I need a small floor-wiping robot for a school that runs simple-robot classes: two legs that open and shut like scissors, with a sponge wiping under each. Pupils put it together with hand tools and a soldering iron and then watch it work. So the moving links should stay in view, and most of them should be things a pupil knows from home or the hardware shop. We'd make about 20 a year. The worksheets are in inches, down to a sixteenth, and pupils should be able to read off the robot where each pivot sits along a leg.

It runs on smooth indoor floors with dry or well wrung-out sponges, say 30 g of water in each at most, always with someone watching. There's no steering and no programming; it can wander as it likes. Each stroke should take the sponges at least 100 mm further apart and back again, at 30 strokes a minute or better, and both have to stay on the floor even where it isn't quite flat. Power is 6 V from household cells, about 1.2 W while wiping, and one set has to last a two-hour class. One flick of a finger must stop it.

Keep it under 600 g. With the legs at any angle it should fit in 500 mm of width and 400 mm of length, and it'll end up under cupboards that stand 120 mm off the floor. Pupils lean on things, so a 15 N push down on either leg mustn't bend it for good.

**Design reasoning**

**Three feet, and one of them is the hinge**

Both sponges have to stay down on an uneven floor, so I want exactly three points of support: two sponges and one foot at the hinge. A fourth would let one sponge lift. A plain skid at the hinge would work, but it carries about 3 N and would drag. A ball caster rolls whichever way the robot wanders. A bought one with a 46 mm ball has a 5/16 inch stem, and that stem can be the hinge pin too. Follower arm, three washers, drive arm and a shaft collar stack to 18.4 mm, inside the 19 mm of plain stem.

The legs are 12 inch strips with the sponge tied on 247 mm from the hinge. With the linkage below, a 200 mm strip would put the sponge at about 142 mm and spread the pair by only 78 mm. A 400 mm strip would make the robot some 430 mm long. The 12 inch leg sits between those limits.

**Turning one way, wiping both ways**

First the load. Moments about the hinge put roughly 0.8 N on each dry sponge and 1.1 N with 30 g of water. I take a floor friction of 1, acting about 260 mm out, so the hinge needs about 290 N mm.

A hobby servo could sit on the hinge and drive it directly. But a standard one stalls at 370 N mm and should carry only about 120 for long, and it would need a board to reverse it. A crank reverses the motion by itself. I take the board and potentiometer out of the servo and cut off the output gear's stop tab, which leaves a two-wire gearmotor of 279:1 turning at 50 rpm.

The servo shaft and the post on the other arm are each 108 mm from the hinge. The crank throw is 29.8 mm and the rod 95 mm. Shortest plus longest link is 137.8 mm against 203 for the other two, so the crank turns fully. The V runs from 35 to 71 degrees, and the sponge ties go from 149 to 285 mm apart. A throw under 22 mm would miss the 100 mm stroke. Shut, the sponges stay 29 mm apart.

The V moves at most 0.39 degrees for each degree of crank, so the peak is 290 × 0.39 = 113 N mm. The mean is 290 × 71/360 = 57 N mm. The mean is well under 120 and the peak close to it, before pivot friction.

**A jar lid and a paintbrush**

A cut disc and a cut strip would make a neater crank and rod, but pupils should recognise the links. An 85 mm canning lid takes the pin half an inch in from its rim, and a paintbrush makes the rod, drilled through handle and ferrule. A furniture slide, 9.35 mm thick, lifts the lid off the servo horn so that the crank's nut and bolt end pass 7 mm over the arm. The nut's corners would overlap the slide by about 2 mm, so the slide gets a 16 mm notch there.

The lid is only 0.25 mm tinplate. A bare shoulder would load it over a 7.94 mm circle, so I clamp a 22 mm washer with a 6.6 mm bore between shoulder and lid. Both pins are shoulder bolts: the nut clamps the lid or the arm, and the brush turns on plain shank. The brush floats 0.7 mm at the crank and 1.9 mm at the post, which takes up the spread in washer thickness. At the post a 31.8 mm spacer holds the brush level with the crank side.

**The thin place in the drive arm**

The arms are 28.6 × 1.5 mm aluminium 6061-T6. The drive arm is narrowest at the servo's 12.7 mm hole, where 15.9 mm of width is left. A 15 N push there gives 15 × 108 × 152/260 = 947 N mm on 6.0 mm³, or 159 MPa. Where the 5 1/2 inch marks run into two of the tie holes, the same push gives about 166. The robot's own weight adds less than 20 MPa, and the metal yields at about 276. Sheet of 1.2 mm would already be at 248 from the push alone. Acrylic of the same thickness would sag some twenty times as far.

The scales are engraved 0.3 mm deep. The 5 inch mark would run right across the metal beside that hole, so I leave out the marks there. Beside the post hole I keep them short. That leaves the nearest marks 5/16 inch to each side of the servo shaft, under the lid, so "shaft 5 in" is engraved on top of the drive arm, beyond the lid's edge. It starts 168 mm from the hinge. Even a groove right across the arm there would carry the push: 15 × 168 × 92/260 = 892 N mm on 6.86 mm³, or 130 MPa.

**Making 20 a year**

Nothing here pays for a die or a mould. Both arms are laser-cut from one sheet, engraved on the same machine and brushed. The spacer is turned from polypropylene. One 220 × 120 × 70 mm wash sponge is sawn in two, and each half is trimmed on the mill, so that the height under the arm is known and the tie has a crease to lie in. Everything else is bought, and only the lid, slide and brush are drilled.

**Cells and leads**

Four AA cells in series give 6 V. A four-cell box on one arm would shift about 0.3 N from one sponge to the other, so each arm carries two cells in a holder beneath it. Smaller cells would save mass I don't need to save. A 9 V block has the wrong voltage and would struggle with 1 A at stall.

The price is two leads across the V. They bow forward, and their spare length is folded into a tied bundle with the two splices. A toggle switch between hinge and lid breaks the single loop.

**Putting it together**

The servo goes up under the drive arm, where its 12 mm boss sits in the hole and two cable ties hold the lugs. Then come the switch, horn and slide. The crank pin is built head down on the bench, with brush, washers and lid, while both ends are open to a spanner. Four ties bind the lid to the horn.

The drive arm then drops onto the caster stem over the follower arm and washers, and the collar locks the stack. The spacer is held under the brush while the post bolt comes down. Holders, soldering and sponges are last. Eleven ties in all mean hand tools only, but changing cells, a sponge or the servo costs new ties.

**Against the brief**

- Stroke: met, 136 mm at the ties.
- Rate: about 50 × (1 − 57/370) = 42 a minute on fresh cells; to be tested.
- Both sponges down: met by the three feet. The soles touch over only a few square centimetres each, so how well they wipe is to be tested.
- Power: 6 V met; 0.2 A, or 1.2 W, is an estimate to be tested.
- Two-hour class: about 2 Ah at 0.2 A gives some 10 hours; to be tested.
- Stop: met, one toggle.
- Mass: met, about 480 g by adding up the parts.
- Room: met, about 410 mm wide fully open, 340 mm long shut with the caster pointing back, and 105 mm high.
- 15 N push: met, under 190 MPa at the worst section.
- Reading the pivots: met. The scales give the hinge (3/4 inch) and the post (5 inches). The engraving gives the servo shaft, which sits 19 + 108 = 127 mm, or 5 inches, from the arm's end.
- Familiar links in view: met, apart from the gears inside the servo.

The weak spots are mine. Torque has little to spare: 100 g of water in each sponge puts about 1.7 N on it and the peak near 175 N mm, so soaked sponges overload the servo. A jam can strip its nylon teeth, and a pupil leaning 15 N on a sponge can cause one: 15 × 260 × 0.39 is about 1500 N mm at the crank, against 370 at stall. That stays open: the gearbox has to be stalled on trial before release, and needs metal gears if teeth give way. Protection against a short is missed: there is no fuse, and someone watching can't stop a shorted lead from burning a pupil's fingers. Before any robot goes to a class, each cell holder must get a resettable fuse at its plus terminal, tested to carry the 1 A start and to trip on a short across its two cells. The fuse's rating, its mounting and the leads' way round it have still to be worked out: on the drive arm only 3.8 mm lie between the holder's end and the servo's lug, and leads already run there. The model still lacks both these fuses. Travel across the floor depends on uneven friction and has to be tried. The wire loop's clearance from the floor with the legs shut must be checked on the first one built. Trimming the sponges is slow work, and a plain block pulled in by its tie may turn out good enough.

design.py (build123d, millimetres) builds the pieces and their assembly, and ends with product, the parts list, where each made piece names the folder of its shop programs. Its other words: bodies: what moves as one, the first standing still; joins: how the copies of a body hold; joints: a tree, each at 0 in the pose drawn; loops: pins that close a linkage; couples: gears, screws, belts and cables; cables: drawn only; order: each copy with the way it comes from, and how far; show: about six seconds of the product at work; in_place: wound, tied or threaded where it sits; yearly: how many are made in a year; spec: the ratings, loads, sizes and flows of such a product; drives: what moves each axis; tools: tool points with their payload. Part 1 of 2:

FILE: design.py
"""Sponge Bot: two rulers hinged on a ball caster, opened and shut like scissors by a servo, a jar lid and a paintbrush."""

import math

from build123d import *


INCH = 25.4
ON_BASE = (Align.CENTER, Align.CENTER, Align.MIN)
HANGING = (Align.CENTER, Align.CENTER, Align.MAX)

# Arms. x runs from the hinge to the tip, and z = 0 is the underside.
ARM_LENGTH, ARM_WIDTH, ARM_THICK = 12 * INCH, 28.6, 1.5
ARM_CORNER, ARM_EDGE = 1, 0.3  # the corners are rounded, and the cut edges are broken by brushing
ARM_TAIL = 19  # from the holed end to the hinge
ARM_TIP = ARM_LENGTH - ARM_TAIL
LINK = 5 * INCH - ARM_TAIL  # from the hinge to the servo's shaft, and to the post
SWITCH_AT = 2.5 * INCH - ARM_TAIL
HOLDER_AT, HOLDER_TIE_AT, SPONGE_AT = 158, 161, 247
TICK_WIDTH, TICK_DEPTH = 0.3, 0.3
TICK_LENGTHS = {16: 10.5, 8: 9, 4: 7.5, 2: 5.5, 1: 3.5}  # by the sixteenths from one such tick to the next
SCALES = [(-1, 1), (1, 2)]  # edge, and sixteenths a division
TICK_AT_SERVO, TICK_AT_POST = 0, TICK_LENGTHS[1]  # the longest tick beside these two holes, where the arms are bent most
LABEL_AT, LABEL_GRID = 168, 1.2  # beyond the lid's edge and the holder's tie, and between the two scales
SHAFT_LABEL = [  # "shaft 5 in" in strokes as wide as a tick, by steps of the grid
    [(2, 0), (0, 0), (0, -1), (2, -1), (2, -2), (0, -2)],
    [(3, 2), (3, -2)], [(3, 0), (5, 0), (5, -2)],
    [(6, 0), (8, 0), (8, -2), (6, -2), (6, -1), (8, -1)],
    [(10, 2), (9, 2), (9, -2)], [(9, 0), (10, 0)],
    [(12, 2), (12, -2), (13, -2)], [(11, 0), (13, 0)],
    [(18, 2), (16, 2), (16, 0), (18, 0), (18, -2), (16, -2)],
    [(21, 1), (21, 1)], [(21, 0), (21, -2)],
    [(22, -2), (22, 0), (24, 0), (24, -2)],
]
SHAFT_HOLE, TIE_HOLE, SWITCH_HOLE = 12.7, 3.2, 6.6

# Pivots: a 5/16 inch caster stem, and two hex-head bolts with a plain 5/16 inch shoulder and a 1/4-20 UNC thread.
# Each nut clamps the lid or the arm against the shoulder, so the pin stands fast and the brush turns on the plain shank.
# The crank's lowest washer is clamped with the lid, and backs the thin sheet round the pin.
PIVOT, PIVOT_HOLE = 7.94, 8.2
HEX_FLATS, HEAD_HEIGHT = 12.7, 5.2
CRANK_SHOULDER, POST_SHOULDER = INCH / 2, 13 / 8 * INCH  # the brush floats 0.7 and 1.9, which takes up washers of 1.6 to 2.6
BOLT_THREAD, BOLT_PITCH, BOLT_THREAD_LENGTH, BOLT_HOLE = 6.35, INCH / 20, 11.1, 6.5  # the thread runs right up to the shoulder
NUT_FLATS, NUT_HEIGHT, NUT_HEX = 11.1, 5.5, 3.2  # thin pattern
WASHER_BORE, WASHER_D, WASHER_THICK, WASHERS = 9.5, 22.2, 2.5, 3  # USS pattern
LID_WASHER_BORE, LID_WASHER_D, LID_WASHER_THICK = 6.6, 22, 2  # ISO 7094 M6: its bore passes the thread and stops the shoulder
COLLAR_D, COLLAR_HEIGHT = 15.9, 7.9
SET_SCREW, SET_SCREW_PITCH, SET_SCREW_LENGTH = 4.83, INCH / 32, 4  # 10-32 UNF
SPACER_D, SPACER_LENGTH, SPACER_CHAMFER = 12, 31.8, 0.3

# Crank: a wide-mouth canning lid, its sealing ring up. z = 0 is the underside of its panel, and x points at the crank pin.
LID_D, LID_PANEL, LID_RIM = 85, 73, 1.6
LID_THICK, LID_CHANNEL, LID_BEND = 0.25, 1.5, 1.6
THROW = LID_D / 2 - INCH / 2
TIE_RADIUS, TIE_ANGLES = 17, (45, 135, 225, 315)
SLIDE_D, SLIDE_EDGE, SLIDE_NOTCH = 2 * INCH, 3, 16
SLIDE_BORE = 6.5  # room for the horn screw

# Brush. z = 0 is the handle's underside, and x runs from the crank pin to the post.
ROD = 95
HANDLE_THICK, HANDLE_WIDTH, HANDLE_EDGE, HANDLE_END = 7, 26, 3, ROD + 8
HANDLE_SIDE = [(-24, 6, 5), (4, 11.5, 70), (53, 6.5, 45), (72, HANDLE_WIDTH / 2, 20)]  # x, half width, radius
FERRULE_LENGTH, FERRULE_THICK = 30, 0.3
PLUG = ROD + FERRULE_LENGTH / 2 - HANDLE_END - 1  # the resin that holds the bristles
BRUSH_HOLE = 8.4  # lets the brush lean on its pins
BEADS, BEAD_WIDTH, BEAD_HEIGHT = (-9, 7.8, 13), 1.6, 0.35
EMBOSS, EMBOSS_PITCH, EMBOSS_COUNT, EMBOSS_SLANT = (2.6, 0.8, 0.25), 2.2, 9, 30  # the band of ribs between the two front beads
DIMPLE_AT, DIMPLE_PITCH, DIMPLE_D = -12.4, 7, 2.4
KNOT_ROWS, KNOT_FLUTES = [(0, 25, 6.4), (8, 27, 8.2), (16, 29.5, 9.8), (23, 30, 10), (30, 21, 5)], 20  # past the plug: x, width, thickness
LOCK_ROWS, LOCK_PITCH, LOCK_START = (9, 12, 15, 12, 9), 1.6, 10
LOCK_SWELL = [(0, 1), (0.3, 1.6), (0.55, 1.7), (0.8, 1.1), (1, 0.2)]  # share of a lock's length, and its diameter there
LOCK_ENDS = (38, 35, 37, 33, 38, 36, 34, 39, 35, 37, 33)  # in turn
LOCK_SHORTER, LOCK_STRAY = 7, 0.4  # those at the sides fall short, and each tip strays its own way
TUFT_LENGTH, TUFT_WIDER, TUFT_THICKER, TUFT_DROOP = max(LOCK_ENDS), 0.65, 0.9, 3  # at its end the tuft has spread by these shares

# Sponge halves, from a 220 x 120 x 70 wash sponge. x = 0 is at the tie, z = 0 under the arm, and +y is the inside of the V.
# They are trimmed to the shape that their ties and the floor squeeze them to
SPONGE_LENGTH, SPONGE_WIDTH, SPONGE_THICK = 220, 120, 70
SIDE_ZS = (24, -14, -52)  # sides: the bulging wall at these heights, from the cut round the back, the inside and the front
HOLLOW_XS, HOLLOW_YS = range(-55, 66, 24), range(-45, 61, 15)  # hollow: heights of the top, which rises round the arm
LOBE_XS, LOBE_YS, CREASE_RADIUS = (-55, -28, 0, 33, 65), range(-40, 61, 25), 6  # lobes: heights of the underside, which the tie draws up into a crease
SNIP_RADIUS = 12  # cut: the square outer face is ragged, in snips between these points
SNIPS = [(-58, 0), (-50, 0.5), (-42, 0), (-36, 0.5), (-28, 0.5), (-23, 0), (-15, 1), (-9, 0), (-5, 1), (3, 0.5),
         (8, 1), (17, 0), (21, 1.5), (29, 1), (33, 0), (42, 1), (47, 0), (55, 0), (64, 0.5)]
SPONGE_PINCH = 21  # from the arm down to the tie's strap, in the crease
LEFT_SPONGE = {
    "cut": -35,
    "sides": [[(-38, -45), (-39, -11), (-40, 21), (-27, 32), (-9, 32), (21, 34), (38, 33), (44, 22), (39, -9), (31, -45)],
              [(-49, -45), (-50, -9), (-52, 26), (-38, 49), (-13, 44), (16, 47), (43, 46), (57, 23), (57, -9), (57, -45)],
              [(-22, -45), (-22, -10), (-22, 20), (-20, 30), (-11, 28), (16, 31), (29, 31), (33, 18), (38, -10), (42, -45)]],
    "hollow": [(-10, 1, 7, 7, 1, -10), (-7, 1, 6, 6, 1, -6), (-3, 0, 1, 1, 1, -1), (-2, 0, 0, 0, 0, 2),
               (-1, 1, 1, 1, 1, 4), (2, 8, 12, 14, 12, 6), (5, 15, 20, 20, 16, 8), (8, 17, 22, 22, 18, 9)],
    "lobes": [(-43, -50, -19, -41, -34), (-42, -49, -15, -38, -38), (-37, -44, -15, -33, -39), (-32, -38, -13, -29, -42), (-27, -30, -11, -26, -43)],
}
RIGHT_SPONGE = {
    "cut": -36.5,
    "sides": [[(-39, -45), (-41, -11), (-42, 22), (-29, 35), (-11, 35), (18, 30), (33, 25), (36, 18), (40, -11), (49, -45)],
              [(-48, -45), (-50, -9), (-52, 27), (-40, 52), (-13, 55), (18, 49), (47, 46), (57, 23), (57, -10), (58, -45)],
              [(-21, -45), (-23, -10), (-25, 21), (-24, 31), (-12, 30), (19, 29), (36, 32), (41, 20), (41, -10), (34, -45)]],
    "hollow": [(-11, -2, 3, 4, 3, 0), (-8, 1, 4, 4, 2, 1), (-3, 0, 1, 1, 1, 3), (-1, 0, 0, 0, 0, 5),
               (0, 1, 1, 1, 1, 6), (4, 8, 10, 10, 8, 5), (6, 14, 18, 18, 14, 5), (7, 18, 23, 23, 17, 5)],
    "lobes": [(-39, -45, -19, -43, -34), (-41, -47, -15, -40, -36), (-41, -45, -15, -35, -34), (-41, -41, -14, -31, -33), (-41, -33, -12, -27, -32)],
}

# Servo, standard size. The origin is on its shaft at the top of the case, and -x is its long end.
CASE_FRONT, CASE_BACK, CASE_WIDTH, CASE_HEIGHT, CASE_CORNER = 10.2, -30.3, 20, 35.5, 1.5
CASE_LENGTH, CASE_MIDDLE = CASE_FRONT - CASE_BACK, (CASE_FRONT + CASE_BACK) / 2
LUG_TOP, LUG_THICK, LUG_REACH, LUG_WIDTH, LUG_HOLE = -7, 2.5, 7, 18.5, 4.2
LUG_XS, LUG_Y = (CASE_BACK - 4, CASE_FRONT + 4), 5
PLATE_SEAM, TRIMMER_HOLE, TRIMMER_Z = -32, 4, -25
COVER_SEAM, CASE_WALL = -14, 1.2
CASE_SCREWS = [(x, y) for x in (CASE_BACK + 2.5, CASE_FRONT - 2.5) for y in (-7.5, 7.5)]
CASE_SCREW, CASE_SCREW_LENGTH, CASE_SCREW_SEAT, CASE_POST = 2, 25, -33.7, 3.6
STAGES = [(0.25, 10, 57), (0.3, 10, 50), (0.4, 10, 35), (0.4, 15, 42)]  # module, pinion, wheel: 279 to 1 in all
WHEEL_LEVELS = [(-13.6, -12.4), (-10.2, -8.7), (-8.4, -4.4), (-4.1, -1.7)]  # gears two and three, output, gear four
TOOTH_SHIFT, TOOTH_THINNING = 0.35, 0.08  # in modules
CENTRES = [module * (pinion + wheel) / 2 for module, pinion, wheel in STAGES]
WHEEL_ROOMS = [module * (wheel + 2 - 2 * TOOTH_SHIFT) + 0.5 for module, _, wheel in STAGES]  # across the tips, and 0.25 clear all round
MIDDLE_PIN_X = -CENTRES[3]
MOTOR_X, SHORT_PIN_X = MIDDLE_PIN_X - CENTRES[0], MIDDLE_PIN_X - CENTRES[1]
PINION_PRESS = 0.01
GEAR_PIN, GEAR_PLAY, PIN_TOP, LONG_PIN, SHORT_PIN = 1.5, 0.05, -0.4, 14.5, 11
BRIDGE = (-11.9, -10.3)  # roofs the motor's pinion and carries the short pin
MOTOR_D, MOTOR_LENGTH, MOTOR_BOSS, MOTOR_SHAFT, MOTOR_TAG_Y = 17, 16, 5, 1.5, 5.5
MOTOR_PEG, MOTOR_PEGS = 1.6, (-4.5, 4.5)  # two pegs in the holes of the motor's face take its torque
OUTPUT_D, JOURNAL_D, BOSS_D, BOSS_HEIGHT, BUSH_D, BUSH_ENDS = 6, 4, 12, 1.6, 9, (-1.5, 0.8)
SPLINE_TEETH, SPLINE_D, SPLINE_ROOT, SPLINE_ENDS = 25, 5.9, 5.3, (2, 6)
HORN_TOP, HORN_THICK, HORN_HUB, HORN_TIP = 8, 2.2, 9, 3.2
HORN_SCREW, HORN_SCREW_LENGTH = 2.2, 6.5
GROMMET_WIDTH, GROMMET_HEIGHT, WIRE = 5, 3, 1.4
GROMMET_GRIP, GROMMET_PITCH = 3, 1.8  # its two holes are 1.1 when free, and grip the leads

# Ball caster. z = 0 is the top of the stem's flange, and x points along the trail.
BALL_D, TRAIL, AXLE_Z = 46, 15, -40
AXLE_D, AXLE_HEAD, EAR_RADIUS, BRIM_Z = 4.8, 8.5, 8, -25.5
HOOD_ROWS = [(-49, 15, 25), (-40, 15, 26), (-31, 14.3, 25.4), (-23, 11.5, 22.6), (-17, 7.5, 18.2), (-13.5, 2, 13)]  # z, centre, radius
HOOD_WALL, NECK_D, NECK_TOP = 1.2, 24, -3
WAIST_D, WAIST_Z, WAIST_HEIGHT = 22, -10, 4  # under the race's cup
STEM_HEIGHT, STEM_PLAIN, STEM_NECK, KNOB_D, KNOB_HEIGHT = 40, 19, 6.6, 7.7, 6
FLANGE_D, FLANGE_THICK, KINGPIN_D, SWIVEL_PLAY = 20, 2, 6, 0.1
RACE_BALL, RACE_BALLS, RACE_RADIUS = 3, 12, 7

# Holders for two AA cells (IEC LR6), open side down. The plus terminal is at -y.
CELL_D, CELL_LENGTH, CELL_Y, CELL_Z = 14.3, 50.3, 7.4, -8.4
HOLDER_LENGTH, HOLDER_WIDTH, HOLDER_HEIGHT = 58, 31.6, 15
HOLDER_WAIST, HOLDER_SCALLOP, HOLDER_WINDOW, HOLDER_WINDOW_X = 10.5, 28, 2.6, -25
HOLDER_BAY, HOLDER_END, CONTACT_THICK = 14.8, 1.6, 0.4
GUIDE, GUIDE_Y, GUIDE_ZS = (2.6, 2.4, 6.6), 12, (CELL_Z, -11.6)  # a lug beside each terminal grips the leads
LEAD_X = -HOLDER_LENGTH / 2 - 1.1
CONTACT_X = HOLDER_LENGTH / 2 - HOLDER_END - CONTACT_THICK
EYELET_D, EYELET_HEAD = 5.8, 0.5  # the head holds a spring, or meets a plus pole
SPRING_D, SPRING_FITTED = 7, 2 * CONTACT_X - EYELET_HEAD - CELL_LENGTH  # 8 long when free

# Toggle switch with a 1/4-40 bush. z = 0 is the arm's underside.
SWITCH_BODY, SWITCH_TOP, SWITCH_BUSH, SWITCH_BUSH_TOP = (12.5, 7, 9), -5.5, 6.35, 3.6
SWITCH_FRAME, SWITCH_SHEET, SWITCH_LIP = 10, 0.4, 1  # the steel frame, with its lips folded under the case
SWITCH_NUT, SWITCH_NUT_THICK, SWITCH_TAG_X, SWITCH_TAG = 8, 1.8, 2.4, 4
LEVER_PIVOT, LEVER_LENGTH, LEVER_THROW = 2, 15, 12

# Cable ties: width and thickness of the strap, and the head's size
LARGE_TIE, SMALL_TIE = (4.8, 1.3, (8, 7, 6)), (2.5, 1, (4.6, 4.4, 3.6))

# The spare wire is folded twice, and the tie lies over the two splices.
STRAND_RADIUS, BIGHT_AT, BIGHT_RADIUS = 2.1, 15, 5
SLEEVE_D, SLEEVE_LENGTH = 2.6, 10
BUNDLE_D = 2 * STRAND_RADIUS + SLEEVE_D

# Heights above the follower arm's underside
DRIVE_Z = ARM_THICK + WASHERS * WASHER_THICK
COLLAR_Z = DRIVE_Z + ARM_THICK
BRUSH_Z = ARM_THICK + SPACER_LENGTH + FERRULE_THICK
PIN_SEAT = LID_THICK + LID_WASHER_THICK  # from the lid's underside to the crank bolt's shoulder
LID_Z = BRUSH_Z - (WASHERS - 1) * WASHER_THICK - PIN_SEAT  # the lid lies square to its shaft, so that the brush is level
SLIDE_THICK = LID_Z - DRIVE_Z - HORN_TOP

CRANK_ANGLE, SWIVEL_ANGLE = 185, -107
TILT, LEAN = 6.74, -1.78  # the arms slope down from the caster to the sponges


def polar(radius, angle):
    return radius * math.cos(math.radians(angle)), radius * math.sin(math.radians(angle))


def opening(crank):
    """The angle between the arms at this angle of the crank."""
    pin = Vector(LINK, 0) + Vector(polar(THROW, crank))
    return math.degrees(math.atan2(pin.Y, pin.X) + math.acos((pin.length**2 + LINK**2 - ROD**2) / (2 * pin.length * LINK)))


def ticks(hole, longest):
    """x, edge and length of each division of an arm's two scales. Beside the hole at LINK none is longer than longest."""
    marks = [(n * INCH / 16 - ARM_TAIL, edge, TICK_LENGTHS[math.gcd(n, 16)]) for edge, step in SCALES for n in range(step, 12 * 16, step)]
    marks = [(x, edge, min(length, longest) if abs(x - LINK) < hole / 2 + TICK_WIDTH else length) for x, edge, length in marks]
    return [mark for mark in marks if mark[2]]


DRIVE_HOLES = [(0, 0, PIVOT_HOLE), (SWITCH_AT, 0, SWITCH_HOLE), (LINK, 0, SHAFT_HOLE), *[(LINK + x, y, TIE_HOLE) for x in LUG_XS for y in (-LUG_Y, LUG_Y)]]
FOLLOWER_HOLES = [(0, 0, PIVOT_HOLE), (LINK, 0, BOLT_HOLE)]
DRIVE_TICKS, FOLLOWER_TICKS = ticks(SHAFT_HOLE, TICK_AT_SERVO), ticks(BOLT_HOLE, TICK_AT_POST)


def rounded_outline(corners):
    """A polygon through (x, y, radius) corners."""
    with BuildSketch() as outline:
        with BuildLine():
            Polyline([c[:2] for c in corners], close=True)
        make_face()
        for x, y, radius in corners:
            if radius:
                fillet(outline.vertices().sort_by_distance((x, y, 0))[0], radius)
    return outline.sketch


def turned(corners):
    """A solid of revolution about z through (r, z, radius) corners."""
    with BuildPart() as part:
        revolve(Plane.XZ * rounded_outline(corners), Axis.Z)
    return part.part


def post(d, z0, z1, places=((0, 0),), mode=Mode.ADD):
    """Upright cylinders from z0 to z1."""
    with BuildSketch(Plane.XY.offset(z0)) as circles:
        with Locations(*places):
            Circle(d / 2)
    return extrude(circles.sketch, z1 - z0, mode=mode)


# ---------------------------------------------------------------- arms and sponges


def arm(holes, marks, label=()):
    with BuildPart() as ruler:
        with BuildSketch():
            with Locations((-ARM_TAIL, 0)):
                RectangleRounded(ARM_LENGTH, ARM_WIDTH, ARM_CORNER, align=(Align.MIN, Align.CENTER))
            for x, y, d in holes:
                with Locations((x, y)):
                    Circle(d / 2, mode=Mode.SUBTRACT)
        extrude(amount=ARM_THICK)
        chamfer([edge for face in ruler.faces().filter_by(Plane.XY) for edge in face.outer_wire().edges()], ARM_EDGE)
        with BuildSketch(Plane.XY.offset(ARM_THICK)):
            for length in TICK_LENGTHS.values():
                with Locations([(x, edge * (ARM_WIDTH - length) / 2) for x, edge, long in marks if long == length]):
                    Rectangle(TICK_WIDTH, length)
            for stroke in label:
                for (x0, y0), (x1, y1) in zip(stroke, stroke[1:]):
                    with Locations((LABEL_AT + LABEL_GRID * (x0 + x1) / 2, LABEL_GRID * (y0 + y1) / 2)):
                        Rectangle(LABEL_GRID * abs(x1 - x0) + TICK_WIDTH, LABEL_GRID * abs(y1 - y0) + TICK_WIDTH)
        extrude(amount=-TICK_DEPTH, mode=Mode.SUBTRACT)
    return ruler.part


def make_drive_arm():
    return arm(DRIVE_HOLES, DRIVE_TICKS, SHAFT_LABEL)


def make_follower_arm():
    return arm(FOLLOWER_HOLES, FOLLOWER_TICKS)


def even_spline(points):
    """A spline that passes its points at even steps, so that the sections of a loft match point for point."""
    return Edge.make_spline([Vector(point) for point in points], parameters=list(range(len(points))))


def side_section(z, points):
    with BuildSketch(Plane.XY.offset(z)) as section:
        with BuildLine():
            add(even_spline(points))
            Line(points[-1], points[0])
        make_face()
    return section.sketch


def hollow_section(y, heights):
    """The room above the sponge."""
    points = list(zip(HOLLOW_XS, heights))
    with BuildSketch(Plane.XZ.offset(-y)) as section:
        with BuildLine():
            add(even_spline(points))
            Polyline(points[-1], (HOLLOW_XS[-1], SPONGE_THICK), (HOLLOW_XS[0], SPONGE_THICK), points[0])
        make_face()
    return section.sketch


def lobe_section(y, heights):
    """The room below the two lobes."""
    points = list(zip(LOBE_XS, heights))
    with BuildSketch(Plane.XZ.offset(-y)) as section:
        with BuildLine():
            ThreePointArc(points[:3])
            ThreePointArc(points[2:])
            Polyline(points[-1], (LOBE_XS[-1], -SPONGE_THICK), (LOBE_XS[0], -SPONGE_THICK), points[0])
        make_face()
        fillet(section.vertices().sort_by_distance(points[2])[0], CREASE_RADIUS)
    return section.sketch


def offcut(cut):
    """What lies beyond the cut that halves the sponge."""
    points = [(x, cut + y) for x, y in SNIPS]
    with BuildSketch() as beyond:
        with BuildLine():
            for start, end in zip(points, points[1:]):
                RadiusArc(start, end, SNIP_RADIUS)
            Polyline(points[-1], (points[-1][0], -SPONGE_WIDTH), (points[0][0], -SPONGE_WIDTH), points[0])
        make_face()
    return beyond.sketch


def sponge(link, hand, cut, sides, hollow, lobes):
    """The arm sinks 1 mm into the hollow, and the tie is pushed through the foam at each side of it: there is no bed and no hole."""
    with BuildPart() as half:
        loft([side_section(*row) for row in zip(SIDE_ZS, sides)])
        extrude(offcut(cut), SPONGE_THICK, both=True, mode=Mode.SUBTRACT)
        loft([hollow_section(*row) for row in zip(HOLLOW_YS, hollow)], mode=Mode.SUBTRACT)
        loft([lobe_section(*row) for row in zip(LOBE_YS, lobes)], mode=Mode.SUBTRACT)
        if hand < 0:
            mirror(about=Plane.XZ, mode=Mode.REPLACE)
        split(bisect_by=Plane((link * Pos(SPONGE_AT, 0, 0)).inverse()), keep=Keep.TOP)  # the soles lie flat on the floor
    return half.part


def make_left_sponge():
    return sponge(DRIVE, 1, **LEFT_SPONGE)


def make_right_sponge():
    return sponge(FOLLOWER, -1, **RIGHT_SPONGE)


# ---------------------------------------------------------------- crank


def lid_face(inset):
    """From the panel's edge through the channel to the rim: the lid's outside, or with inset its inside."""
    panel, rim = LID_PANEL / 2, LID_D / 2 - inset
    return [(panel + inset / 2, inset, 0), (panel + 1 + inset / 2, inset - LID_CHANNEL, 0), (rim, inset - LID_CHANNEL, LID_BEND - inset), (rim, LID_RIM, 0)]


def make_lid():
    with BuildPart() as lid:
        add(turned([(0, 0, 0), *lid_face(0), *lid_face(LID_THICK)[::-1], (0, LID_THICK, 0)]))
        post(TIE_HOLE, 0, LID_THICK, [polar(TIE_RADIUS, a) for a in TIE_ANGLES], Mode.SUBTRACT)
        post(BOLT_HOLE, 0, LID_THICK, [(THROW, 0)], Mode.SUBTRACT)
    return lid.part


def make_lid_seal():
    """It lines the channel up to the rim, and stays under the washers."""
    rim = LID_D / 2 - LID_THICK
    return turned([*lid_face(LID_THICK), (rim - 0.2, LID_RIM, 0), (rim - 1.4, -0.2, 1.5)])


def make_furniture_slide():
    """Lifts the lid, so that the crank's nut passes over the arm. z = 0 lies on the horn."""
    with BuildPart() as slide:
        Cylinder(SLIDE_D / 2, SLIDE_THICK, align=ON_BASE)
        fillet(slide.faces().sort_by(Axis.Z)[0].edges(), SLIDE_EDGE)
        post(SLIDE_BORE, 0, SLIDE_THICK, mode=Mode.SUBTRACT)
        post(TIE_HOLE, 0, SLIDE_THICK, [polar(TIE_RADIUS, a) for a in TIE_ANGLES], Mode.SUBTRACT)
        post(SLIDE_NOTCH, 0, SLIDE_THICK, [(THROW, 0)], Mode.SUBTRACT)
    return slide.part


# ---------------------------------------------------------------- brush and post


def handle_outline():
    side = [*HANDLE_SIDE, (HANDLE_END, HANDLE_WIDTH / 2, 0)]
    return rounded_outline([(x, -y, r) for x, y, r in side] + side[::-1])


DIMPLES = [(DIMPLE_AT, n * DIMPLE_PITCH) for n in (-1, 0, 1)]


def make_brush_handle():
    with BuildPart() as handle:
        extrude(handle_outline(), HANDLE_THICK)
        fillet([e for e in handle.edges().filter_by(Plane.XY) if e.center().X < HANDLE_END - 1], HANDLE_EDGE)
        post(BRUSH_HOLE, 0, HANDLE_THICK, [(0, 0), (ROD, 0)], Mode.SUBTRACT)
        with Locations([(ROD + x, y, HANDLE_THICK) for x, y in DIMPLES]):  # pits that take the ferrule's dimples
            Cone(0, DIMPLE_D / 2, DIMPLE_D / 2, align=HANGING, mode=Mode.SUBTRACT)
    return handle.part


def handle_section(x, grow):
    with BuildSketch(Plane.YZ.offset(x)) as section:
        with Locations((0, HANDLE_THICK / 2)):
            RectangleRounded(HANDLE_WIDTH + 2 * grow, HANDLE_THICK + 2 * grow, HANDLE_EDGE + grow)
    return section.sketch


def make_ferrule():
    """Beaded and embossed strip, wrapped round the handle and crimped. x = 0 is the post's axis."""
    rib = [(-0.5, 0), (-0.15, BEAD_HEIGHT), (0.15, BEAD_HEIGHT), (0.5, 0)]
    stations = [(-FERRULE_LENGTH / 2, 0), *[(x + share * BEAD_WIDTH, rise) for x in BEADS for share, rise in rib], (FERRULE_LENGTH / 2, 0)]
    with BuildPart() as ferrule:
        loft([handle_section(x, FERRULE_THICK + rise) for x, rise in stations], ruled=True)
        loft([handle_section(x, rise) for x, rise in stations], ruled=True, mode=Mode.SUBTRACT)
        with Locations([(sum(BEADS[1:]) / 2, 0, z) for z in (-FERRULE_THICK - EMBOSS[2], HANDLE_THICK + FERRULE_THICK)]), GridLocations(0, EMBOSS_PITCH, 1, EMBOSS_COUNT):
            Box(*EMBOSS, rotation=(0, 0, EMBOSS_SLANT), align=ON_BASE)
        with Locations([(x, y, HANDLE_THICK) for x, y in DIMPLES]):
            Cone(0, DIMPLE_D / 2, DIMPLE_D / 2, align=HANGING)
        with Locations([(x, y, HANDLE_THICK + FERRULE_THICK) for x, y in DIMPLES]):
            Cone(0, DIMPLE_D / 2 - 0.1, DIMPLE_D / 2 - 0.1, align=HANGING, mode=Mode.SUBTRACT)
        post(BRUSH_HOLE, -1, HANDLE_THICK + 1, mode=Mode.SUBTRACT)
    return ferrule.part


def tuft_plane(x, y=0, z=0):
    """Across the tuft, x past the plug, about a point that sinks with its droop."""
    return Plane((PLUG + x, y, HANDLE_THICK / 2 + z - TUFT_DROOP * (x / TUFT_LENGTH) ** 2), (0, 1, 0), (1, 0, 0))


def knot_section(x, width, thick):
    """A full oval, fluted by its locks."""
    points = []
    for n in range(2 * KNOT_FLUTES):
        u, w = polar(1, n * 180 / KNOT_FLUTES + 1)
        flute = 0.035 * thick * (n % 2)
        points.append((u * (width / 2 - flute), math.copysign(abs(w) ** 0.5, w) * (thick / 2 - flute), 0))
    return tuft_plane(x) * Face(Wire([Edge.make_spline(points, periodic=True, parameters=list(range(len(points) + 1)))]))


def lock(n, y, z):
    """The lock that is rooted at y and z in the plug."""
    end = LOCK_ENDS[n % len(LOCK_ENDS)] - LOCK_SHORTER * (2 * y / HANDLE_WIDTH) ** 2
    stray_y, stray_z = polar(LOCK_STRAY, 137 * n)
    circles = []
    for share, d in LOCK_SWELL:
        x = LOCK_START + share * (end - LOCK_START)
        out = x / TUFT_LENGTH
        circles.append(Wire.make_circle(d / 2, tuft_plane(x, y * (1 + TUFT_WIDER * out) + stray_y * share**2, z * (1 + TUFT_THICKER * out) + stray_z * share**2)))
    return Solid.make_loft(circles)


def make_bristles():
    """Bristles that fan out from a resin plug, and thin to points of uneven length. x = 0 is the handle's end."""
    rise = LOCK_PITCH * math.sin(math.radians(60))
    roots = [((k - count // 2 + (row % 2) / 2) * LOCK_PITCH, (row - len(LOCK_ROWS) // 2) * rise) for row, count in enumerate(LOCK_ROWS) for k in range(count)]
    with BuildPart() as tuft:
        extrude(handle_section(0, 0), PLUG)
        loft([knot_section(*row) for row in KNOT_ROWS])
        add([lock(n, y, z) for n, (y, z) in enumerate(roots)])
    return tuft.part


def make_post_spacer():
    with BuildPart() as spacer:
        Cylinder(SPACER_D / 2, SPACER_LENGTH, align=ON_BASE)
        Hole(PIVOT_HOLE / 2)
        chamfer(spacer.edges().filter_by(GeomType.CIRCLE), SPACER_CHAMFER)
    return spacer.part


# ---------------------------------------------------------------- bolts, nuts and collar


def hexagon(flats, height):
    """A hexagon with its corners chamfered at 30 degrees."""
    reach = flats * 0.6
    drop = (reach - flats * 0.48) * math.tan(math.radians(30))
    with BuildPart() as part:
        with BuildSketch():
            RegularPolygon(flats / 2, 6, major_radius=False)
        extrude(amount=height)
        add(turned([(0, 0, 0), (flats * 0.48, 0, 0), (reach, drop, 0), (reach, height - drop, 0), (flats * 0.48, height, 0), (0, height, 0)]), mode=Mode.INTERSECT)
    return part.part


def shoulder_bolt(shoulder):
    with BuildPart() as bolt:
        Cylinder(BOLT_THREAD / 2, shoulder + BOLT_THREAD_LENGTH, align=HANGING)
        chamfer(bolt.faces().sort_by(Axis.Z)[0].edges(), 0.7)
        Cylinder(PIVOT / 2, shoulder, align=HANGING)
        add(hexagon(HEX_FLATS, HEAD_HEIGHT))
    return bolt.part


def make_crank_bolt():
    return shoulder_bolt(CRANK_SHOULDER)


def make_post_bolt():
    return shoulder_bolt(POST_SHOULDER)


def make_lock_nut():
    with BuildPart() as nut:
        add(hexagon(NUT_FLATS, NUT_HEX))
        post(NUT_FLATS - 0.8, NUT_HEX, NUT_HEIGHT)
        fillet(nut.faces().sort_by(Axis.Z)[-1].edges(), 1)
        Hole(BOLT_THREAD / 2)
    return nut.part


def flat_washer(bore, d, thick):
    with BuildPart() as washer:
        Cylinder(d / 2, thick, align=ON_BASE)
        chamfer(washer.edges().filter_by(GeomType.CIRCLE), 0.5)
        Hole(bore / 2)
    return washer.part


def make_washer():
    return flat_washer(WASHER_BORE, WASHER_D, WASHER_THICK)


def make_lid_washer():
    return flat_washer(LID_WASHER_BORE, LID_WASHER_D, LID_WASHER_THICK)


def make_shaft_collar():
    with BuildPart() as collar:
        Cylinder(COLLAR_D / 2, COLLAR_HEIGHT, align=ON_BASE)
        Hole(PIVOT / 2 + 0.03)
        chamfer(collar.edges().filter_by(GeomType.CIRCLE), 0.4)
        with Locations(Plane.YZ * Pos(0, COLLAR_HEIGHT / 2)):
            Cylinder(SET_SCREW / 2, COLLAR_D, align=ON_BASE, mode=Mode.SUBTRACT)
    return collar.part


def make_set_screw():
    with BuildPart() as screw:
        Cylinder(SET_SCREW / 2, SET_SCREW_LENGTH, align=HANGING)
        chamfer(screw.faces().sort_by(Axis.Z)[0].edges(), 0.45)
        with BuildSketch():
            RegularPolygon(SET_SCREW / 4, 6, major_radius=False)
        extrude(amount=-1.5, mode=Mode.SUBTRACT)
    return screw.part


def pan_screw(d, length, head, height, point):
    with BuildPart() as screw:
        add(turned([(0, -length, 0), (d / 2 - point / 2, -length, 0), (d / 2, point - length, 0), (d / 2, 0, 0), (head / 2, 0, 0), (head / 2, height, height / 2), (0, height, 0)]))
        with Locations((0, 0, height)):
            for turn in (0, 90):
                Box(d, d / 4, height, rotation=(0, 0, turn), mode=Mode.SUBTRACT)
    return screw.part


def make_case_screw():
    return pan_screw(CASE_SCREW, CASE_SCREW_LENGTH, 4, 1.6, 0.3)


def make_horn_screw():
    return pan_screw(HORN_SCREW, HORN_SCREW_LENGTH, 4.2, 1.8, 1.7)


# ---------------------------------------------------------------- servo, with its board and potentiometer taken out


def case_shell(z0, z1, floor):
    """One of the three tiers of the case with its corner posts; floor is the side that is closed."""
    with BuildPart() as shell:
        with BuildSketch(Plane.XY.offset(z0)):
            with Locations((CASE_MIDDLE, 0)):
                RectangleRounded(CASE_LENGTH, CASE_WIDTH, CASE_CORNER)
        extrude(amount=z1 - z0)
        with BuildSketch(Plane.XY.offset(z0 + CASE_WALL * (floor == "bottom"))):
            with Locations((CASE_MIDDLE, 0)):
                Rectangle(CASE_LENGTH - 2 * CASE_WALL, CASE_WIDTH - 2 * CASE_WALL)
            with Locations(CASE_SCREWS):
                Circle(CASE_POST / 2, mode=Mode.SUBTRACT)
        extrude(amount=z1 - z0 - CASE_WALL, mode=Mode.SUBTRACT)
    return shell.part


def make_gear_cover():
    with BuildPart() as cover:
        add(case_shell(COVER_SEAM, 0, "top"))
        with BuildSketch(Plane.XY.offset(LUG_TOP)) as lugs:
            with Locations((CASE_MIDDLE, 0)):
                Rectangle(CASE_LENGTH + 2 * LUG_REACH, LUG_WIDTH)
                chamfer(lugs.vertices(), 1.2)
                Rectangle(CASE_LENGTH - CASE_WALL, CASE_WIDTH, mode=Mode.SUBTRACT)
            with Locations([(x, y) for x in LUG_XS for y in (-LUG_Y, LUG_Y)]):
                Circle(LUG_HOLE / 2, mode=Mode.SUBTRACT)
        extrude(amount=-LUG_THICK)
        with BuildSketch(Plane.XZ):  # a gusset on each lug
            for x, way in ((CASE_FRONT, 1), (CASE_BACK, -1)):
                Polygon(*[(x, LUG_TOP), (x + way * (LUG_REACH - 1), LUG_TOP), (x, LUG_TOP + 2.5)][::way], align=None)
        extrude(amount=0.7, both=True)
        post(BOSS_D, 0, BOSS_HEIGHT)
        post(OUTPUT_D + 0.4, -CASE_WALL, BOSS_HEIGHT, mode=Mode.SUBTRACT)
        post(BUSH_D, *BUSH_ENDS, mode=Mode.SUBTRACT)
        post(WHEEL_ROOMS[3], COVER_SEAM, -CASE_WALL - 1, mode=Mode.SUBTRACT)
        pins = [(MIDDLE_PIN_X, 0), (SHORT_PIN_X, 0)]
        post(3, WHEEL_LEVELS[3][1] + 0.1, 0, pins)
        post(GEAR_PIN, WHEEL_LEVELS[3][1], PIN_TOP, pins, Mode.SUBTRACT)
        post(CASE_SCREW, COVER_SEAM, CASE_SCREW_SEAT + CASE_SCREW_LENGTH + 1.5, CASE_SCREWS, Mode.SUBTRACT)
    return cover.part


def grommet_window(mode):
    with BuildSketch(Plane.YZ.offset(CASE_FRONT)) as window:
        with Locations((0, PLATE_SEAM)):
            Rectangle(GROMMET_WIDTH, GROMMET_HEIGHT)
    return extrude(window.sketch, -CASE_WALL, mode=mode)


def make_middle_case():
    deck = COVER_SEAM - CASE_WALL
    with BuildPart() as case:
        add(case_shell(PLATE_SEAM, COVER_SEAM, "top"))
        post(CASE_WIDTH - 1, deck - 10, deck, [(MOTOR_X, 0)])  # the motor's pocket
        post(MOTOR_D, deck - 10, deck, [(MOTOR_X, 0)], Mode.SUBTRACT)
        post(MOTOR_PEG - 0.05, deck - 0.9, deck, [(MOTOR_X, y) for y in MOTOR_PEGS])
        post(MOTOR_BOSS + 2, COVER_SEAM, BRIDGE[1], [(MOTOR_X, 0)])
        post(MOTOR_BOSS, deck, BRIDGE[0], [(MOTOR_X, 0)], Mode.SUBTRACT)
        post(WHEEL_ROOMS[0], COVER_SEAM, BRIDGE[1], [(MIDDLE_PIN_X, 0)], Mode.SUBTRACT)  # gear two drops past the bridge
        post(GEAR_PIN, PIN_TOP - SHORT_PIN, BRIDGE[1], [(SHORT_PIN_X, 0)], Mode.SUBTRACT)
        post(GEAR_PIN, PIN_TOP - LONG_PIN, COVER_SEAM, [(MIDDLE_PIN_X, 0)], Mode.SUBTRACT)
        post(3, COVER_SEAM, WHEEL_LEVELS[0][0] - 0.1, [(MIDDLE_PIN_X, 0)])
        post(GEAR_PIN, COVER_SEAM, WHEEL_LEVELS[0][0], [(MIDDLE_PIN_X, 0)], Mode.SUBTRACT)
        post(JOURNAL_D + 2.4, COVER_SEAM, WHEEL_LEVELS[2][0] - 0.1)
        post(JOURNAL_D + GEAR_PLAY, deck, WHEEL_LEVELS[2][0], mode=Mode.SUBTRACT)
        post(CASE_SCREW + 0.3, PLATE_SEAM, COVER_SEAM, CASE_SCREWS, Mode.SUBTRACT)
        with Locations(Plane.YZ.offset(CASE_FRONT) * Pos(0, TRIMMER_Z)):
            Cylinder(TRIMMER_HOLE / 2, CASE_WALL, align=HANGING, mode=Mode.SUBTRACT)
        grommet_window(Mode.SUBTRACT)
    return case.part


def make_bottom_plate():
    with BuildPart() as plate:
        add(case_shell(-CASE_HEIGHT, PLATE_SEAM, "bottom"))
        post(CASE_SCREW + 0.3, -CASE_HEIGHT, PLATE_SEAM, CASE_SCREWS, Mode.SUBTRACT)
        post(5.4, -CASE_HEIGHT, CASE_SCREW_SEAT, CASE_SCREWS, Mode.SUBTRACT)
        post(MOTOR_BOSS, CASE_WALL - CASE_HEIGHT, COVER_SEAM - CASE_WALL - MOTOR_LENGTH - 1, [(MOTOR_X, 0)])  # keeps the motor in its pocket
        grommet_window(Mode.SUBTRACT)
    return plate.part


def make_grommet():
    with BuildPart() as grommet:
        grommet_window(Mode.ADD)
        with Locations((CASE_FRONT + 0.4, 0, PLATE_SEAM)):
            Box(0.8, GROMMET_WIDTH + 1.4, GROMMET_HEIGHT + 1.2)
        with Locations((CASE_FRONT - CASE_WALL - GROMMET_GRIP / 2, 0, PLATE_SEAM)):
            Box(GROMMET_GRIP, GROMMET_WIDTH + 1.4, GROMMET_HEIGHT + 1.2)
        with BuildSketch(Plane.YZ.offset(CASE_FRONT)):
            with Locations([(side * GROMMET_PITCH / 2, PLATE_SEAM) for side in (-1, 1)]):
                Circle(WIRE / 2)
        extrude(amount=CASE_WALL + GROMMET_GRIP, both=True, mode=Mode.SUBTRACT)
    return grommet.part


def make_motor_can():
    """The can with its magnets, bushes and two tags. z = 0 is its front face."""
    with BuildPart() as can:
        Cylinder(MOTOR_D / 2, MOTOR_LENGTH, align=HANGING)
        chamfer(can.edges().filter_by(GeomType.CIRCLE), 0.4)
        post(MOTOR_BOSS, -MOTOR_LENGTH - 1, 1)
        post(12, 2 - MOTOR_LENGTH, -1, mode=Mode.SUBTRACT)
        post(MOTOR_SHAFT + GEAR_PLAY, -MOTOR_LENGTH, 1, mode=Mode.SUBTRACT)
        post(MOTOR_PEG, -1, 0, [(0, y) for y in MOTOR_PEGS], Mode.SUBTRACT)
        with Locations([(0, y, -MOTOR_LENGTH) for y in (-MOTOR_TAG_Y, MOTOR_TAG_Y)]):
            Box(1.6, 0.4, 2.4, align=HANGING)
    return can.part


def make_motor_rotor():
    """Shaft, three wound poles and commutator."""
    with BuildPart() as rotor:
        post(MOTOR_SHAFT, 0.1 - MOTOR_LENGTH, WHEEL_LEVELS[0][1] + 0.2 - COVER_SEAM + CASE_WALL)
        post(3, 2.1 - MOTOR_LENGTH, -1.1)
        post(9, -11, -2)
        with BuildSketch(Plane.XY.offset(-10)):
            Circle(5.7)
            with PolarLocations(5.7, 3):
                Rectangle(4, 1.4, mode=Mode.SUBTRACT)
        extrude(amount=7)
    return rotor.part


def toothing(stage, wheel, facing, z0, z1):
    """Involute teeth of one stage. A pinion turns a tooth to its mate at the angle facing, and a wheel turns a gap."""
    module, teeth, shift = STAGES[stage][0], STAGES[stage][1 + wheel], TOOTH_SHIFT * (-1 if wheel else 1)
    pitch, pressure = module * teeth / 2, math.radians(20)
    base, root, tip = pitch * math.cos(pressure), pitch + module * (shift - 1.25), pitch + module * (shift + 1)
    involute = lambda angle: math.tan(angle) - angle
    half = lambda r: math.degrees((math.pi / 2 + 2 * shift * math.tan(pressure) - TOOTH_THINNING) / teeth + involute(pressure) - involute(math.acos(min(base / r, 1))))
    foot = max(base, root)
    with BuildLine() as tooth:
        for side in (-1, 1):
            ThreePointArc([polar(r, side * half(r)) for r in (foot, (foot + tip) / 2, tip)])
            if foot > root:
                Line(polar(root, side * half(foot)), polar(foot, side * half(foot)))
        RadiusArc(polar(tip, -half(tip)), polar(tip, half(tip)), -tip)
        RadiusArc(polar(root, half(foot)), polar(root, 360 / teeth - half(foot)), -root)
    outline = Wire([edge.rotate(Axis.Z, facing + (n + wheel / 2) * 360 / teeth) for n in range(teeth) for edge in tooth.edges()])
    return extrude(Pos(0, 0, z0) * Face(outline), z1 - z0, dir=(0, 0, 1))


def make_motor_pinion():
    with BuildPart() as pinion:
        toothing(0, False, 0, WHEEL_LEVELS[0][0] - 0.3, WHEEL_LEVELS[0][1] + 0.2)
        Hole((MOTOR_SHAFT - PINION_PRESS) / 2, 20)
    return pinion.part


def stepped_gear(stage, facing, wheel, pinion, next_facing):
    """The wheel of one stage in one piece with the pinion of the next."""
    with BuildPart() as gear:
        toothing(stage, True, facing, *wheel)
        toothing(stage + 1, False, next_facing, *pinion)
        Hole((GEAR_PIN + GEAR_PLAY) / 2, 20)
    return gear.part


def make_second_gear():
    return stepped_gear(0, 180, WHEEL_LEVELS[0], (WHEEL_LEVELS[0][1], WHEEL_LEVELS[2][0] - 0.1), 180)


def make_third_gear():
    return stepped_gear(1, 0, WHEEL_LEVELS[1], (WHEEL_LEVELS[1][1], WHEEL_LEVELS[3][1]), 0)


def make_fourth_gear():
    return stepped_gear(2, 180, WHEEL_LEVELS[3], (WHEEL_LEVELS[2][0], WHEEL_LEVELS[3][0]), 0)


def spline(mode):
    """The 25-tooth spline of a standard servo."""
    with BuildSketch(Plane.XY.offset(SPLINE_ENDS[0])) as star:
        Polygon(*[polar((SPLINE_ROOT if n % 2 else SPLINE_D) / 2, n * 180 / SPLINE_TEETH) for n in range(2 * SPLINE_TEETH)], align=None)
    return extrude(star.sketch, SPLINE_ENDS[1] - SPLINE_ENDS[0], mode=mode)


def make_output_gear():
    """Its stop tab is cut off."""
    with BuildPart() as gear:
        toothing(3, True, 180, *WHEEL_LEVELS[2])
        post(JOURNAL_D, COVER_SEAM - 1, WHEEL_LEVELS[2][0])
        post(OUTPUT_D + 1.4, WHEEL_LEVELS[2][1], BUSH_ENDS[0] - 0.1)
        post(OUTPUT_D, WHEEL_LEVELS[2][1], SPLINE_ENDS[0])
        spline(Mode.ADD)
        post(1.7, HORN_TOP - HORN_SCREW_LENGTH - 1.5, SPLINE_ENDS[1], mode=Mode.SUBTRACT)
    return gear.part


def make_output_bush():
    with BuildPart() as bush:
        post(BUSH_D, *BUSH_ENDS)
        post(OUTPUT_D + GEAR_PLAY, *BUSH_ENDS, mode=Mode.SUBTRACT)
    return bush.part


def gear_pin(length):
    with BuildPart() as pin:
        Cylinder(GEAR_PIN / 2, length, align=HANGING)
        chamfer(pin.edges().filter_by(GeomType.CIRCLE), 0.15)
    return pin.part


def make_long_gear_pin():
    return gear_pin(LONG_PIN)


def make_short_gear_pin():
    return gear_pin(SHORT_PIN)


def make_horn():
    with BuildPart() as horn:
        with BuildSketch(Plane.XY.offset(HORN_TOP)):
            with PolarLocations(0, 4, TIE_ANGLES[0]):
                Polygon((0, -HORN_HUB / 2), (TIE_RADIUS, -HORN_TIP), (TIE_RADIUS, HORN_TIP), (0, HORN_HUB / 2), align=None)
            with PolarLocations(TIE_RADIUS, 4, TIE_ANGLES[0]):
                Circle(HORN_TIP)
                Circle(TIE_HOLE / 2, mode=Mode.SUBTRACT)
            with Locations([polar(r, a) for r in (10, 13) for a in TIE_ANGLES]):
                Circle(0.7, mode=Mode.SUBTRACT)
        extrude(amount=-HORN_THICK)
        post(HORN_HUB, SPLINE_ENDS[0], HORN_TOP)
        spline(Mode.SUBTRACT)
        post(HORN_SCREW + 0.3, SPLINE_ENDS[1], HORN_TOP, mode=Mode.SUBTRACT)
    return horn.part


# ---------------------------------------------------------------- caster

RACE_Z = -FLANGE_THICK - RACE_BALL
EAR_Y = max(row[2] for row in HOOD_ROWS)


def make_caster_stem():
    shank, knob, rivet = PIVOT / 2 - 0.02, STEM_HEIGHT - KNOB_HEIGHT, RACE_Z - HOOD_WALL - SWIVEL_PLAY
    return turned([(0, rivet - 1.5, 0), (5, rivet - 1.5, 1), (5, rivet, 0), (KINGPIN_D / 2, rivet, 0), (KINGPIN_D / 2, RACE_Z + 0.5, 0),
                   (RACE_RADIUS - RACE_BALL / 2, RACE_Z + 0.5, 0), (RACE_RADIUS - RACE_BALL / 2, -FLANGE_THICK, 0), (FLANGE_D / 2, -FLANGE_THICK, 0), (FLANGE_D / 2, 0, 0.8),
                   (shank, 0, 0), (shank, STEM_PLAIN, 0), (STEM_NECK / 2, knob, 0), (KNOB_D / 2, knob + 0.6, 1), (KNOB_D / 2, STEM_HEIGHT, 2.2), (0, STEM_HEIGHT, 0)])


def hood_dome(wall):
    with BuildPart() as dome:
        loft([Pos(x, 0, z - wall * (z > BRIM_Z)) * Face(Wire.make_circle(radius - wall)) for z, x, radius in HOOD_ROWS])
    return dome.part


def make_caster_hood():
    front, back, low = TRAIL + EAR_RADIUS, TRAIL - EAR_RADIUS, AXLE_Z - EAR_RADIUS
    skirt = [(-30, 0, 0), (-30, AXLE_Z + 2, 0), (back - 2, AXLE_Z + 2, 3), (back + 1, low, 7), (front - 1, low, 7), (front + 2, BRIM_Z, 8), (50, BRIM_Z, 0), (50, 0, 0)]
    waist = [(NECK_D / 2, WAIST_Z - WAIST_HEIGHT / 2, 0), (WAIST_D / 2, WAIST_Z, 1.5), (NECK_D / 2, WAIST_Z + WAIST_HEIGHT / 2, 0)]
    with BuildPart() as hood:
        add(hood_dome(0))
        add(turned([(0, -20, 0), (NECK_D / 2, -20, 0), *waist, (NECK_D / 2, NECK_TOP, 2), (0, NECK_TOP, 0)]))
        add(hood_dome(HOOD_WALL), mode=Mode.SUBTRACT)
        post(WAIST_D - 2 * HOOD_WALL, -21, RACE_Z - HOOD_WALL, mode=Mode.SUBTRACT)
        post(2 * RACE_RADIUS + RACE_BALL + 0.05, RACE_Z, 0, mode=Mode.SUBTRACT)
        post(KINGPIN_D + 0.1, -20, 0, mode=Mode.SUBTRACT)
        extrude(Plane.XZ * rounded_outline(skirt), 2 * EAR_Y, both=True, mode=Mode.INTERSECT)
        with Locations(Plane.XZ * Pos(TRAIL, AXLE_Z)):
            Cylinder(AXLE_D / 2, 4 * EAR_Y, mode=Mode.SUBTRACT)
    return hood.part


def make_caster_ball():
    """z is its axle."""
    with BuildPart() as ball:
        Sphere(BALL_D / 2)
        Cylinder(AXLE_D / 2 + 1.5, 2 * (EAR_Y - HOOD_WALL - 0.45))
        Hole(AXLE_D / 2 + 0.05)
    return ball.part


def make_caster_axle():
    with BuildPart() as axle:
        with BuildSketch(Plane.XZ):
            with BuildLine():
                Polyline((0, EAR_Y + 2.4), (0, 0), (AXLE_D / 2, 0), (AXLE_D / 2, EAR_Y), (AXLE_HEAD / 2, EAR_Y))
                TangentArc((0, EAR_Y + 2.4), (AXLE_HEAD / 2, EAR_Y), tangent=(1, 0))
            make_face()
        revolve(axis=Axis.Z)
        mirror(about=Plane.XY)
    return axle.part


def make_swivel_ball():
    with BuildPart() as ball:
        Sphere(RACE_BALL / 2)
    return ball.part

# ---------------------------------------------------------------- cells and switch


def make_cell_holder():
    with BuildPart() as holder:
        Box(HOLDER_LENGTH, HOLDER_WIDTH, HOLDER_HEIGHT, align=HANGING)
        fillet(holder.edges().filter_by(Axis.X).group_by(Axis.Z)[0], 3)
        with BuildSketch(Plane.YZ):  # two cradles
            with Locations([(y, CELL_Z) for y in (-CELL_Y, CELL_Y)]):
                Circle(HOLDER_BAY / 2)
            with Locations((0, CELL_Z + 3.5)):
                Rectangle(2 * CELL_Y, HOLDER_HEIGHT, align=(Align.CENTER, Align.MAX))
            with Locations((0, CELL_Z)):
                Rectangle(2 * CELL_Y + HOLDER_BAY, HOLDER_HEIGHT, align=(Align.CENTER, Align.MAX))
        extrude(amount=HOLDER_LENGTH / 2 - HOLDER_END, both=True, mode=Mode.SUBTRACT)
        reach = HOLDER_SCALLOP / 2
        waist = [(-reach, -HOLDER_HEIGHT - 1, 0), (reach, -HOLDER_HEIGHT - 1, 0), (reach - 4, -HOLDER_WAIST, 3), (4 - reach, -HOLDER_WAIST, 3)]
        extrude(Plane.XZ * rounded_outline(waist), HOLDER_WIDTH, both=True, mode=Mode.SUBTRACT)
        with Locations([Plane.YZ * Pos(y, CELL_Z) for y in (-CELL_Y, CELL_Y)]):
            Cylinder(1.25, HOLDER_LENGTH, mode=Mode.SUBTRACT)
        with Locations((HOLDER_WINDOW_X, 0, CELL_Z)):
            Box(HOLDER_WINDOW, HOLDER_WIDTH, HOLDER_WINDOW, mode=Mode.SUBTRACT)
        with Locations([(-HOLDER_LENGTH / 2, y, sum(GUIDE_ZS) / 2) for y in (-GUIDE_Y, GUIDE_Y)]):
            Box(*GUIDE, align=(Align.MAX, Align.CENTER, Align.CENTER))
        with Locations([Plane.XZ * Pos(LEAD_X, z) for z in GUIDE_ZS]):
            Cylinder(WIRE / 2, HOLDER_WIDTH, mode=Mode.SUBTRACT)
    return holder.part


def make_holder_terminal():
    """An eyelet riveted through the end wall. z = 0 is the seat of the spring, and z points outward."""
    wall = CONTACT_THICK + HOLDER_END
    return turned([(0, -EYELET_HEAD, 0), (EYELET_D / 2, -EYELET_HEAD, 0.2), (EYELET_D / 2, 0, 0), (4, 0, 0), (4, CONTACT_THICK, 0),
                   (1.25, CONTACT_THICK, 0), (1.25, wall, 0), (2, wall, 0), (2, wall + 0.4, 0), (0, wall + 0.4, 0)])


def make_holder_link():
    """Joins the two cells in series at the far end."""
    with BuildPart() as link:
        with Locations([(y, 0) for y in (-CELL_Y, CELL_Y)]):
            add(make_holder_terminal())
        Box(2 * CELL_Y, 3, CONTACT_THICK, align=ON_BASE)
    return link.part


def make_cell_spring():
    with BuildPart() as spring:
        Cylinder(SPRING_D / 2, SPRING_FITTED, align=ON_BASE)
        Hole(EYELET_D / 2)
    return spring.part


def make_cell():
    with BuildPart() as cell:
        Cylinder(CELL_D / 2, CELL_LENGTH - 1.2, align=ON_BASE)
        chamfer(cell.edges().filter_by(GeomType.CIRCLE), 0.4)
        Cylinder(2.55, CELL_LENGTH, align=ON_BASE)
    return cell.part


SWITCH_BOTTOM = SWITCH_TOP - SWITCH_BODY[2]


def make_switch_body():
    with BuildPart() as body:
        with Locations((0, 0, SWITCH_TOP)):
            Box(*SWITCH_BODY, align=HANGING)
        fillet(body.edges().filter_by(Axis.Z), 0.5)
        with Locations([(x, 0, SWITCH_BOTTOM) for x in (-SWITCH_TAG_X, SWITCH_TAG_X)]):
            Box(0.8, 2, SWITCH_TAG, align=HANGING)
    return body.part


def make_switch_frame():
    """The plated frame that clasps the case, with the threaded bush."""
    with BuildPart() as frame:
        with Locations((0, 0, SWITCH_TOP + SWITCH_SHEET)):
            Box(SWITCH_FRAME, SWITCH_BODY[1] + 2 * SWITCH_SHEET, SWITCH_BODY[2] + 2 * SWITCH_SHEET, align=HANGING)
        with Locations((0, 0, SWITCH_TOP)):
            Box(*SWITCH_BODY, align=HANGING, mode=Mode.SUBTRACT)
            Box(SWITCH_FRAME, SWITCH_BODY[1] - 2 * SWITCH_LIP, SWITCH_BODY[2] + SWITCH_SHEET, align=HANGING, mode=Mode.SUBTRACT)
        post(SWITCH_BUSH, SWITCH_TOP, SWITCH_BUSH_TOP)
        post(3.2, LEVER_PIVOT - 4, SWITCH_BUSH_TOP, mode=Mode.SUBTRACT)
        with Locations((0, 0, LEVER_PIVOT)):
            Sphere(2.05, mode=Mode.SUBTRACT)
    return frame.part


def make_switch_lever():
    with BuildPart() as lever:
        Sphere(2)
        add(turned([(0, 0, 0), (1.1, 0, 0), (1.1, 2.8, 0), (1.7, 2.8, 0), (2, LEVER_LENGTH, 1.6), (0, LEVER_LENGTH, 0)]))
    return lever.part


def make_switch_nut():
    with BuildPart() as nut:
        add(hexagon(SWITCH_NUT, SWITCH_NUT_THICK))
        Hole(SWITCH_BUSH / 2)
    return nut.part


# ---------------------------------------------------------------- cable ties, drawn tight and trimmed


def cable_tie(size, inside, head_at, head_turn, stub):
    """A strap round the sketch inside, with its head and the stub of its tail."""
    width, thick, (head_width, head_length, head_height) = size
    with BuildPart() as tie:
        with BuildSketch():
            add(inside)
            offset(amount=thick)
            add(inside, mode=Mode.SUBTRACT)
        extrude(amount=width / 2, both=True)
        with BuildPart(mode=Mode.PRIVATE) as head:
            Box(head_length, head_height, head_width)
            fillet(head.edges(), thick * 0.6)
            with Locations((thick, head_height / 2)):  # the pawl's window
                Box(2 * thick, head_height / 2, width, mode=Mode.SUBTRACT)
            with Locations((-thick / 2, 0)):
                Box(thick, head_height / 2 + stub, width, align=(Align.CENTER, Align.MIN, Align.CENTER))
        with Locations(Location(head_at, head_turn)):
            add(head.part)
    return tie.part


def make_sponge_tie():
    side = ARM_WIDTH / 2
    loop = [(-side, -SPONGE_PINCH, 4), (side, -SPONGE_PINCH, 4), (side, ARM_THICK + 0.2, 0.2), (0, 4, 60), (-side, ARM_THICK + 0.2, 0.2)]
    return cable_tie(LARGE_TIE, rounded_outline(loop), (-side, 5), 12, 5)


def make_holder_tie():
    side, low = HOLDER_WIDTH / 2, CELL_Z - CELL_D / 2
    bend = -HOLDER_WAIST - low  # the strap runs straight past the holder's wall, and then turns under the cells
    loop = [(-side, low, bend), (side, low, bend), (side, 1.25, 1.4), (0, 4.2, 60), (-side, 1.25, 1.4)]
    return cable_tie(LARGE_TIE, rounded_outline(loop), (-side + 1, 5), 14, 6)


def make_servo_tie():
    side, low = LUG_Y - 0.95, LUG_TOP - LUG_THICK
    loop = [(-side, low, 0), (side, low, 0), (side, ARM_THICK, 0), (-side, ARM_THICK, 0)]
    return cable_tie(SMALL_TIE, rounded_outline(loop), (LUG_Y - 0.5, low - 1.9), 180, 1)


def make_lid_tie():
    """Up through horn, slide and lid, out over the rim, and back underneath."""
    inner, rim, low = TIE_RADIUS + 0.95, LID_D / 2, -SLIDE_THICK - HORN_THICK
    loop = [(inner, low, 0), (TIE_RADIUS + HORN_TIP, low, 0), (SLIDE_D / 2, -SLIDE_THICK, 4), (rim, -LID_CHANNEL - 0.5, 2), (rim, LID_RIM + 0.5, 0.6), (THROW, 3, 30), (inner, 1.5, 1.4)]
    return cable_tie(SMALL_TIE, rounded_outline(loop), (rim - 1.5, -4.6), 200, 2)


def make_bundle_tie():
    with BuildSketch() as loop:
        Circle(BUNDLE_D / 2)
    return cable_tie(SMALL_TIE, loop.sketch, (0, BUNDLE_D / 2 + 2), 0, 0.6)


def make_splice_sleeve():
    with BuildPart() as sleeve:
        Cylinder(SLEEVE_D / 2, SLEEVE_LENGTH)
        chamfer(sleeve.edges().filter_by(GeomType.CIRCLE), 0.3)
        Hole(WIRE / 2)
    return sleeve.part


# ---------------------------------------------------------------- where the links lie

OPENING = opening(CRANK_ANGLE)
SHUT, OPEN = (math.degrees(2 * math.asin((ROD + way * THROW) / (2 * LINK))) for way in (-1, 1))
SLOPE = Rot(TILT, LEAN, 0)
HINGE_HEIGHT = BALL_D / 2 - (SLOPE * Rot(0, 0, SWIVEL_ANGLE) * Pos(TRAIL, 0, AXLE_Z)).position.Z
DECK = Pos(0, 0, HINGE_HEIGHT) * SLOPE
CASTER = DECK * Rot(0, 0, SWIVEL_ANGLE)
AXLE = CASTER * Pos(TRAIL, 0, AXLE_Z) * Rot(-90, 0, 0)
DRIVE = DECK * Rot(0, 0, -90 - OPENING / 2) * Pos(0, 0, DRIVE_Z)
FOLLOWER = DECK * Rot(0, 0, -90 + OPENING / 2)
SERVO = DRIVE * Pos(LINK, 0, 0)
OUTPUT = SERVO * Rot(0, 0, CRANK_ANGLE)
CRANK = OUTPUT * Pos(0, 0, LID_Z - DRIVE_Z)
PIN = CRANK * Pos(THROW, 0, 0)
POST = FOLLOWER * Pos(LINK, 0, 0)
ROD_WAY = Vector(polar(LINK, OPENING)) - Vector(LINK, 0) - Vector(polar(THROW, CRANK_ANGLE))
BRUSH = PIN * Pos(0, 0, BRUSH_Z - LID_Z) * Rot(0, 0, math.degrees(math.atan2(ROD_WAY.Y, ROD_WAY.X)) - CRANK_ANGLE)
SWITCH = DRIVE * Pos(SWITCH_AT, 0, 0)
LEVER = SWITCH * Pos(0, 0, LEVER_PIVOT) * Rot(0, LEVER_THROW, 0)
COLLAR = DECK * Pos(0, 0, COLLAR_Z) * Rot(0, 0, -90)
HOLDERS = [link * Pos(HOLDER_AT, 0, 0) for link in (DRIVE, FOLLOWER)]
BUNDLE = DECK * Pos(-10, -154, -20) * Rot(0, 10, 0)
FLIP, ALONG, BACK, ACROSS = Rot(180, 0, 0), Rot(0, 90, 0), Rot(0, -90, 0), Plane.YZ.location

# Turns of gear four, gear three, gear two and the motor for one turn of the crank
TURNS = [math.prod(-wheel / pinion for _, pinion, wheel in STAGES[n:]) for n in (3, 2, 1, 0)]
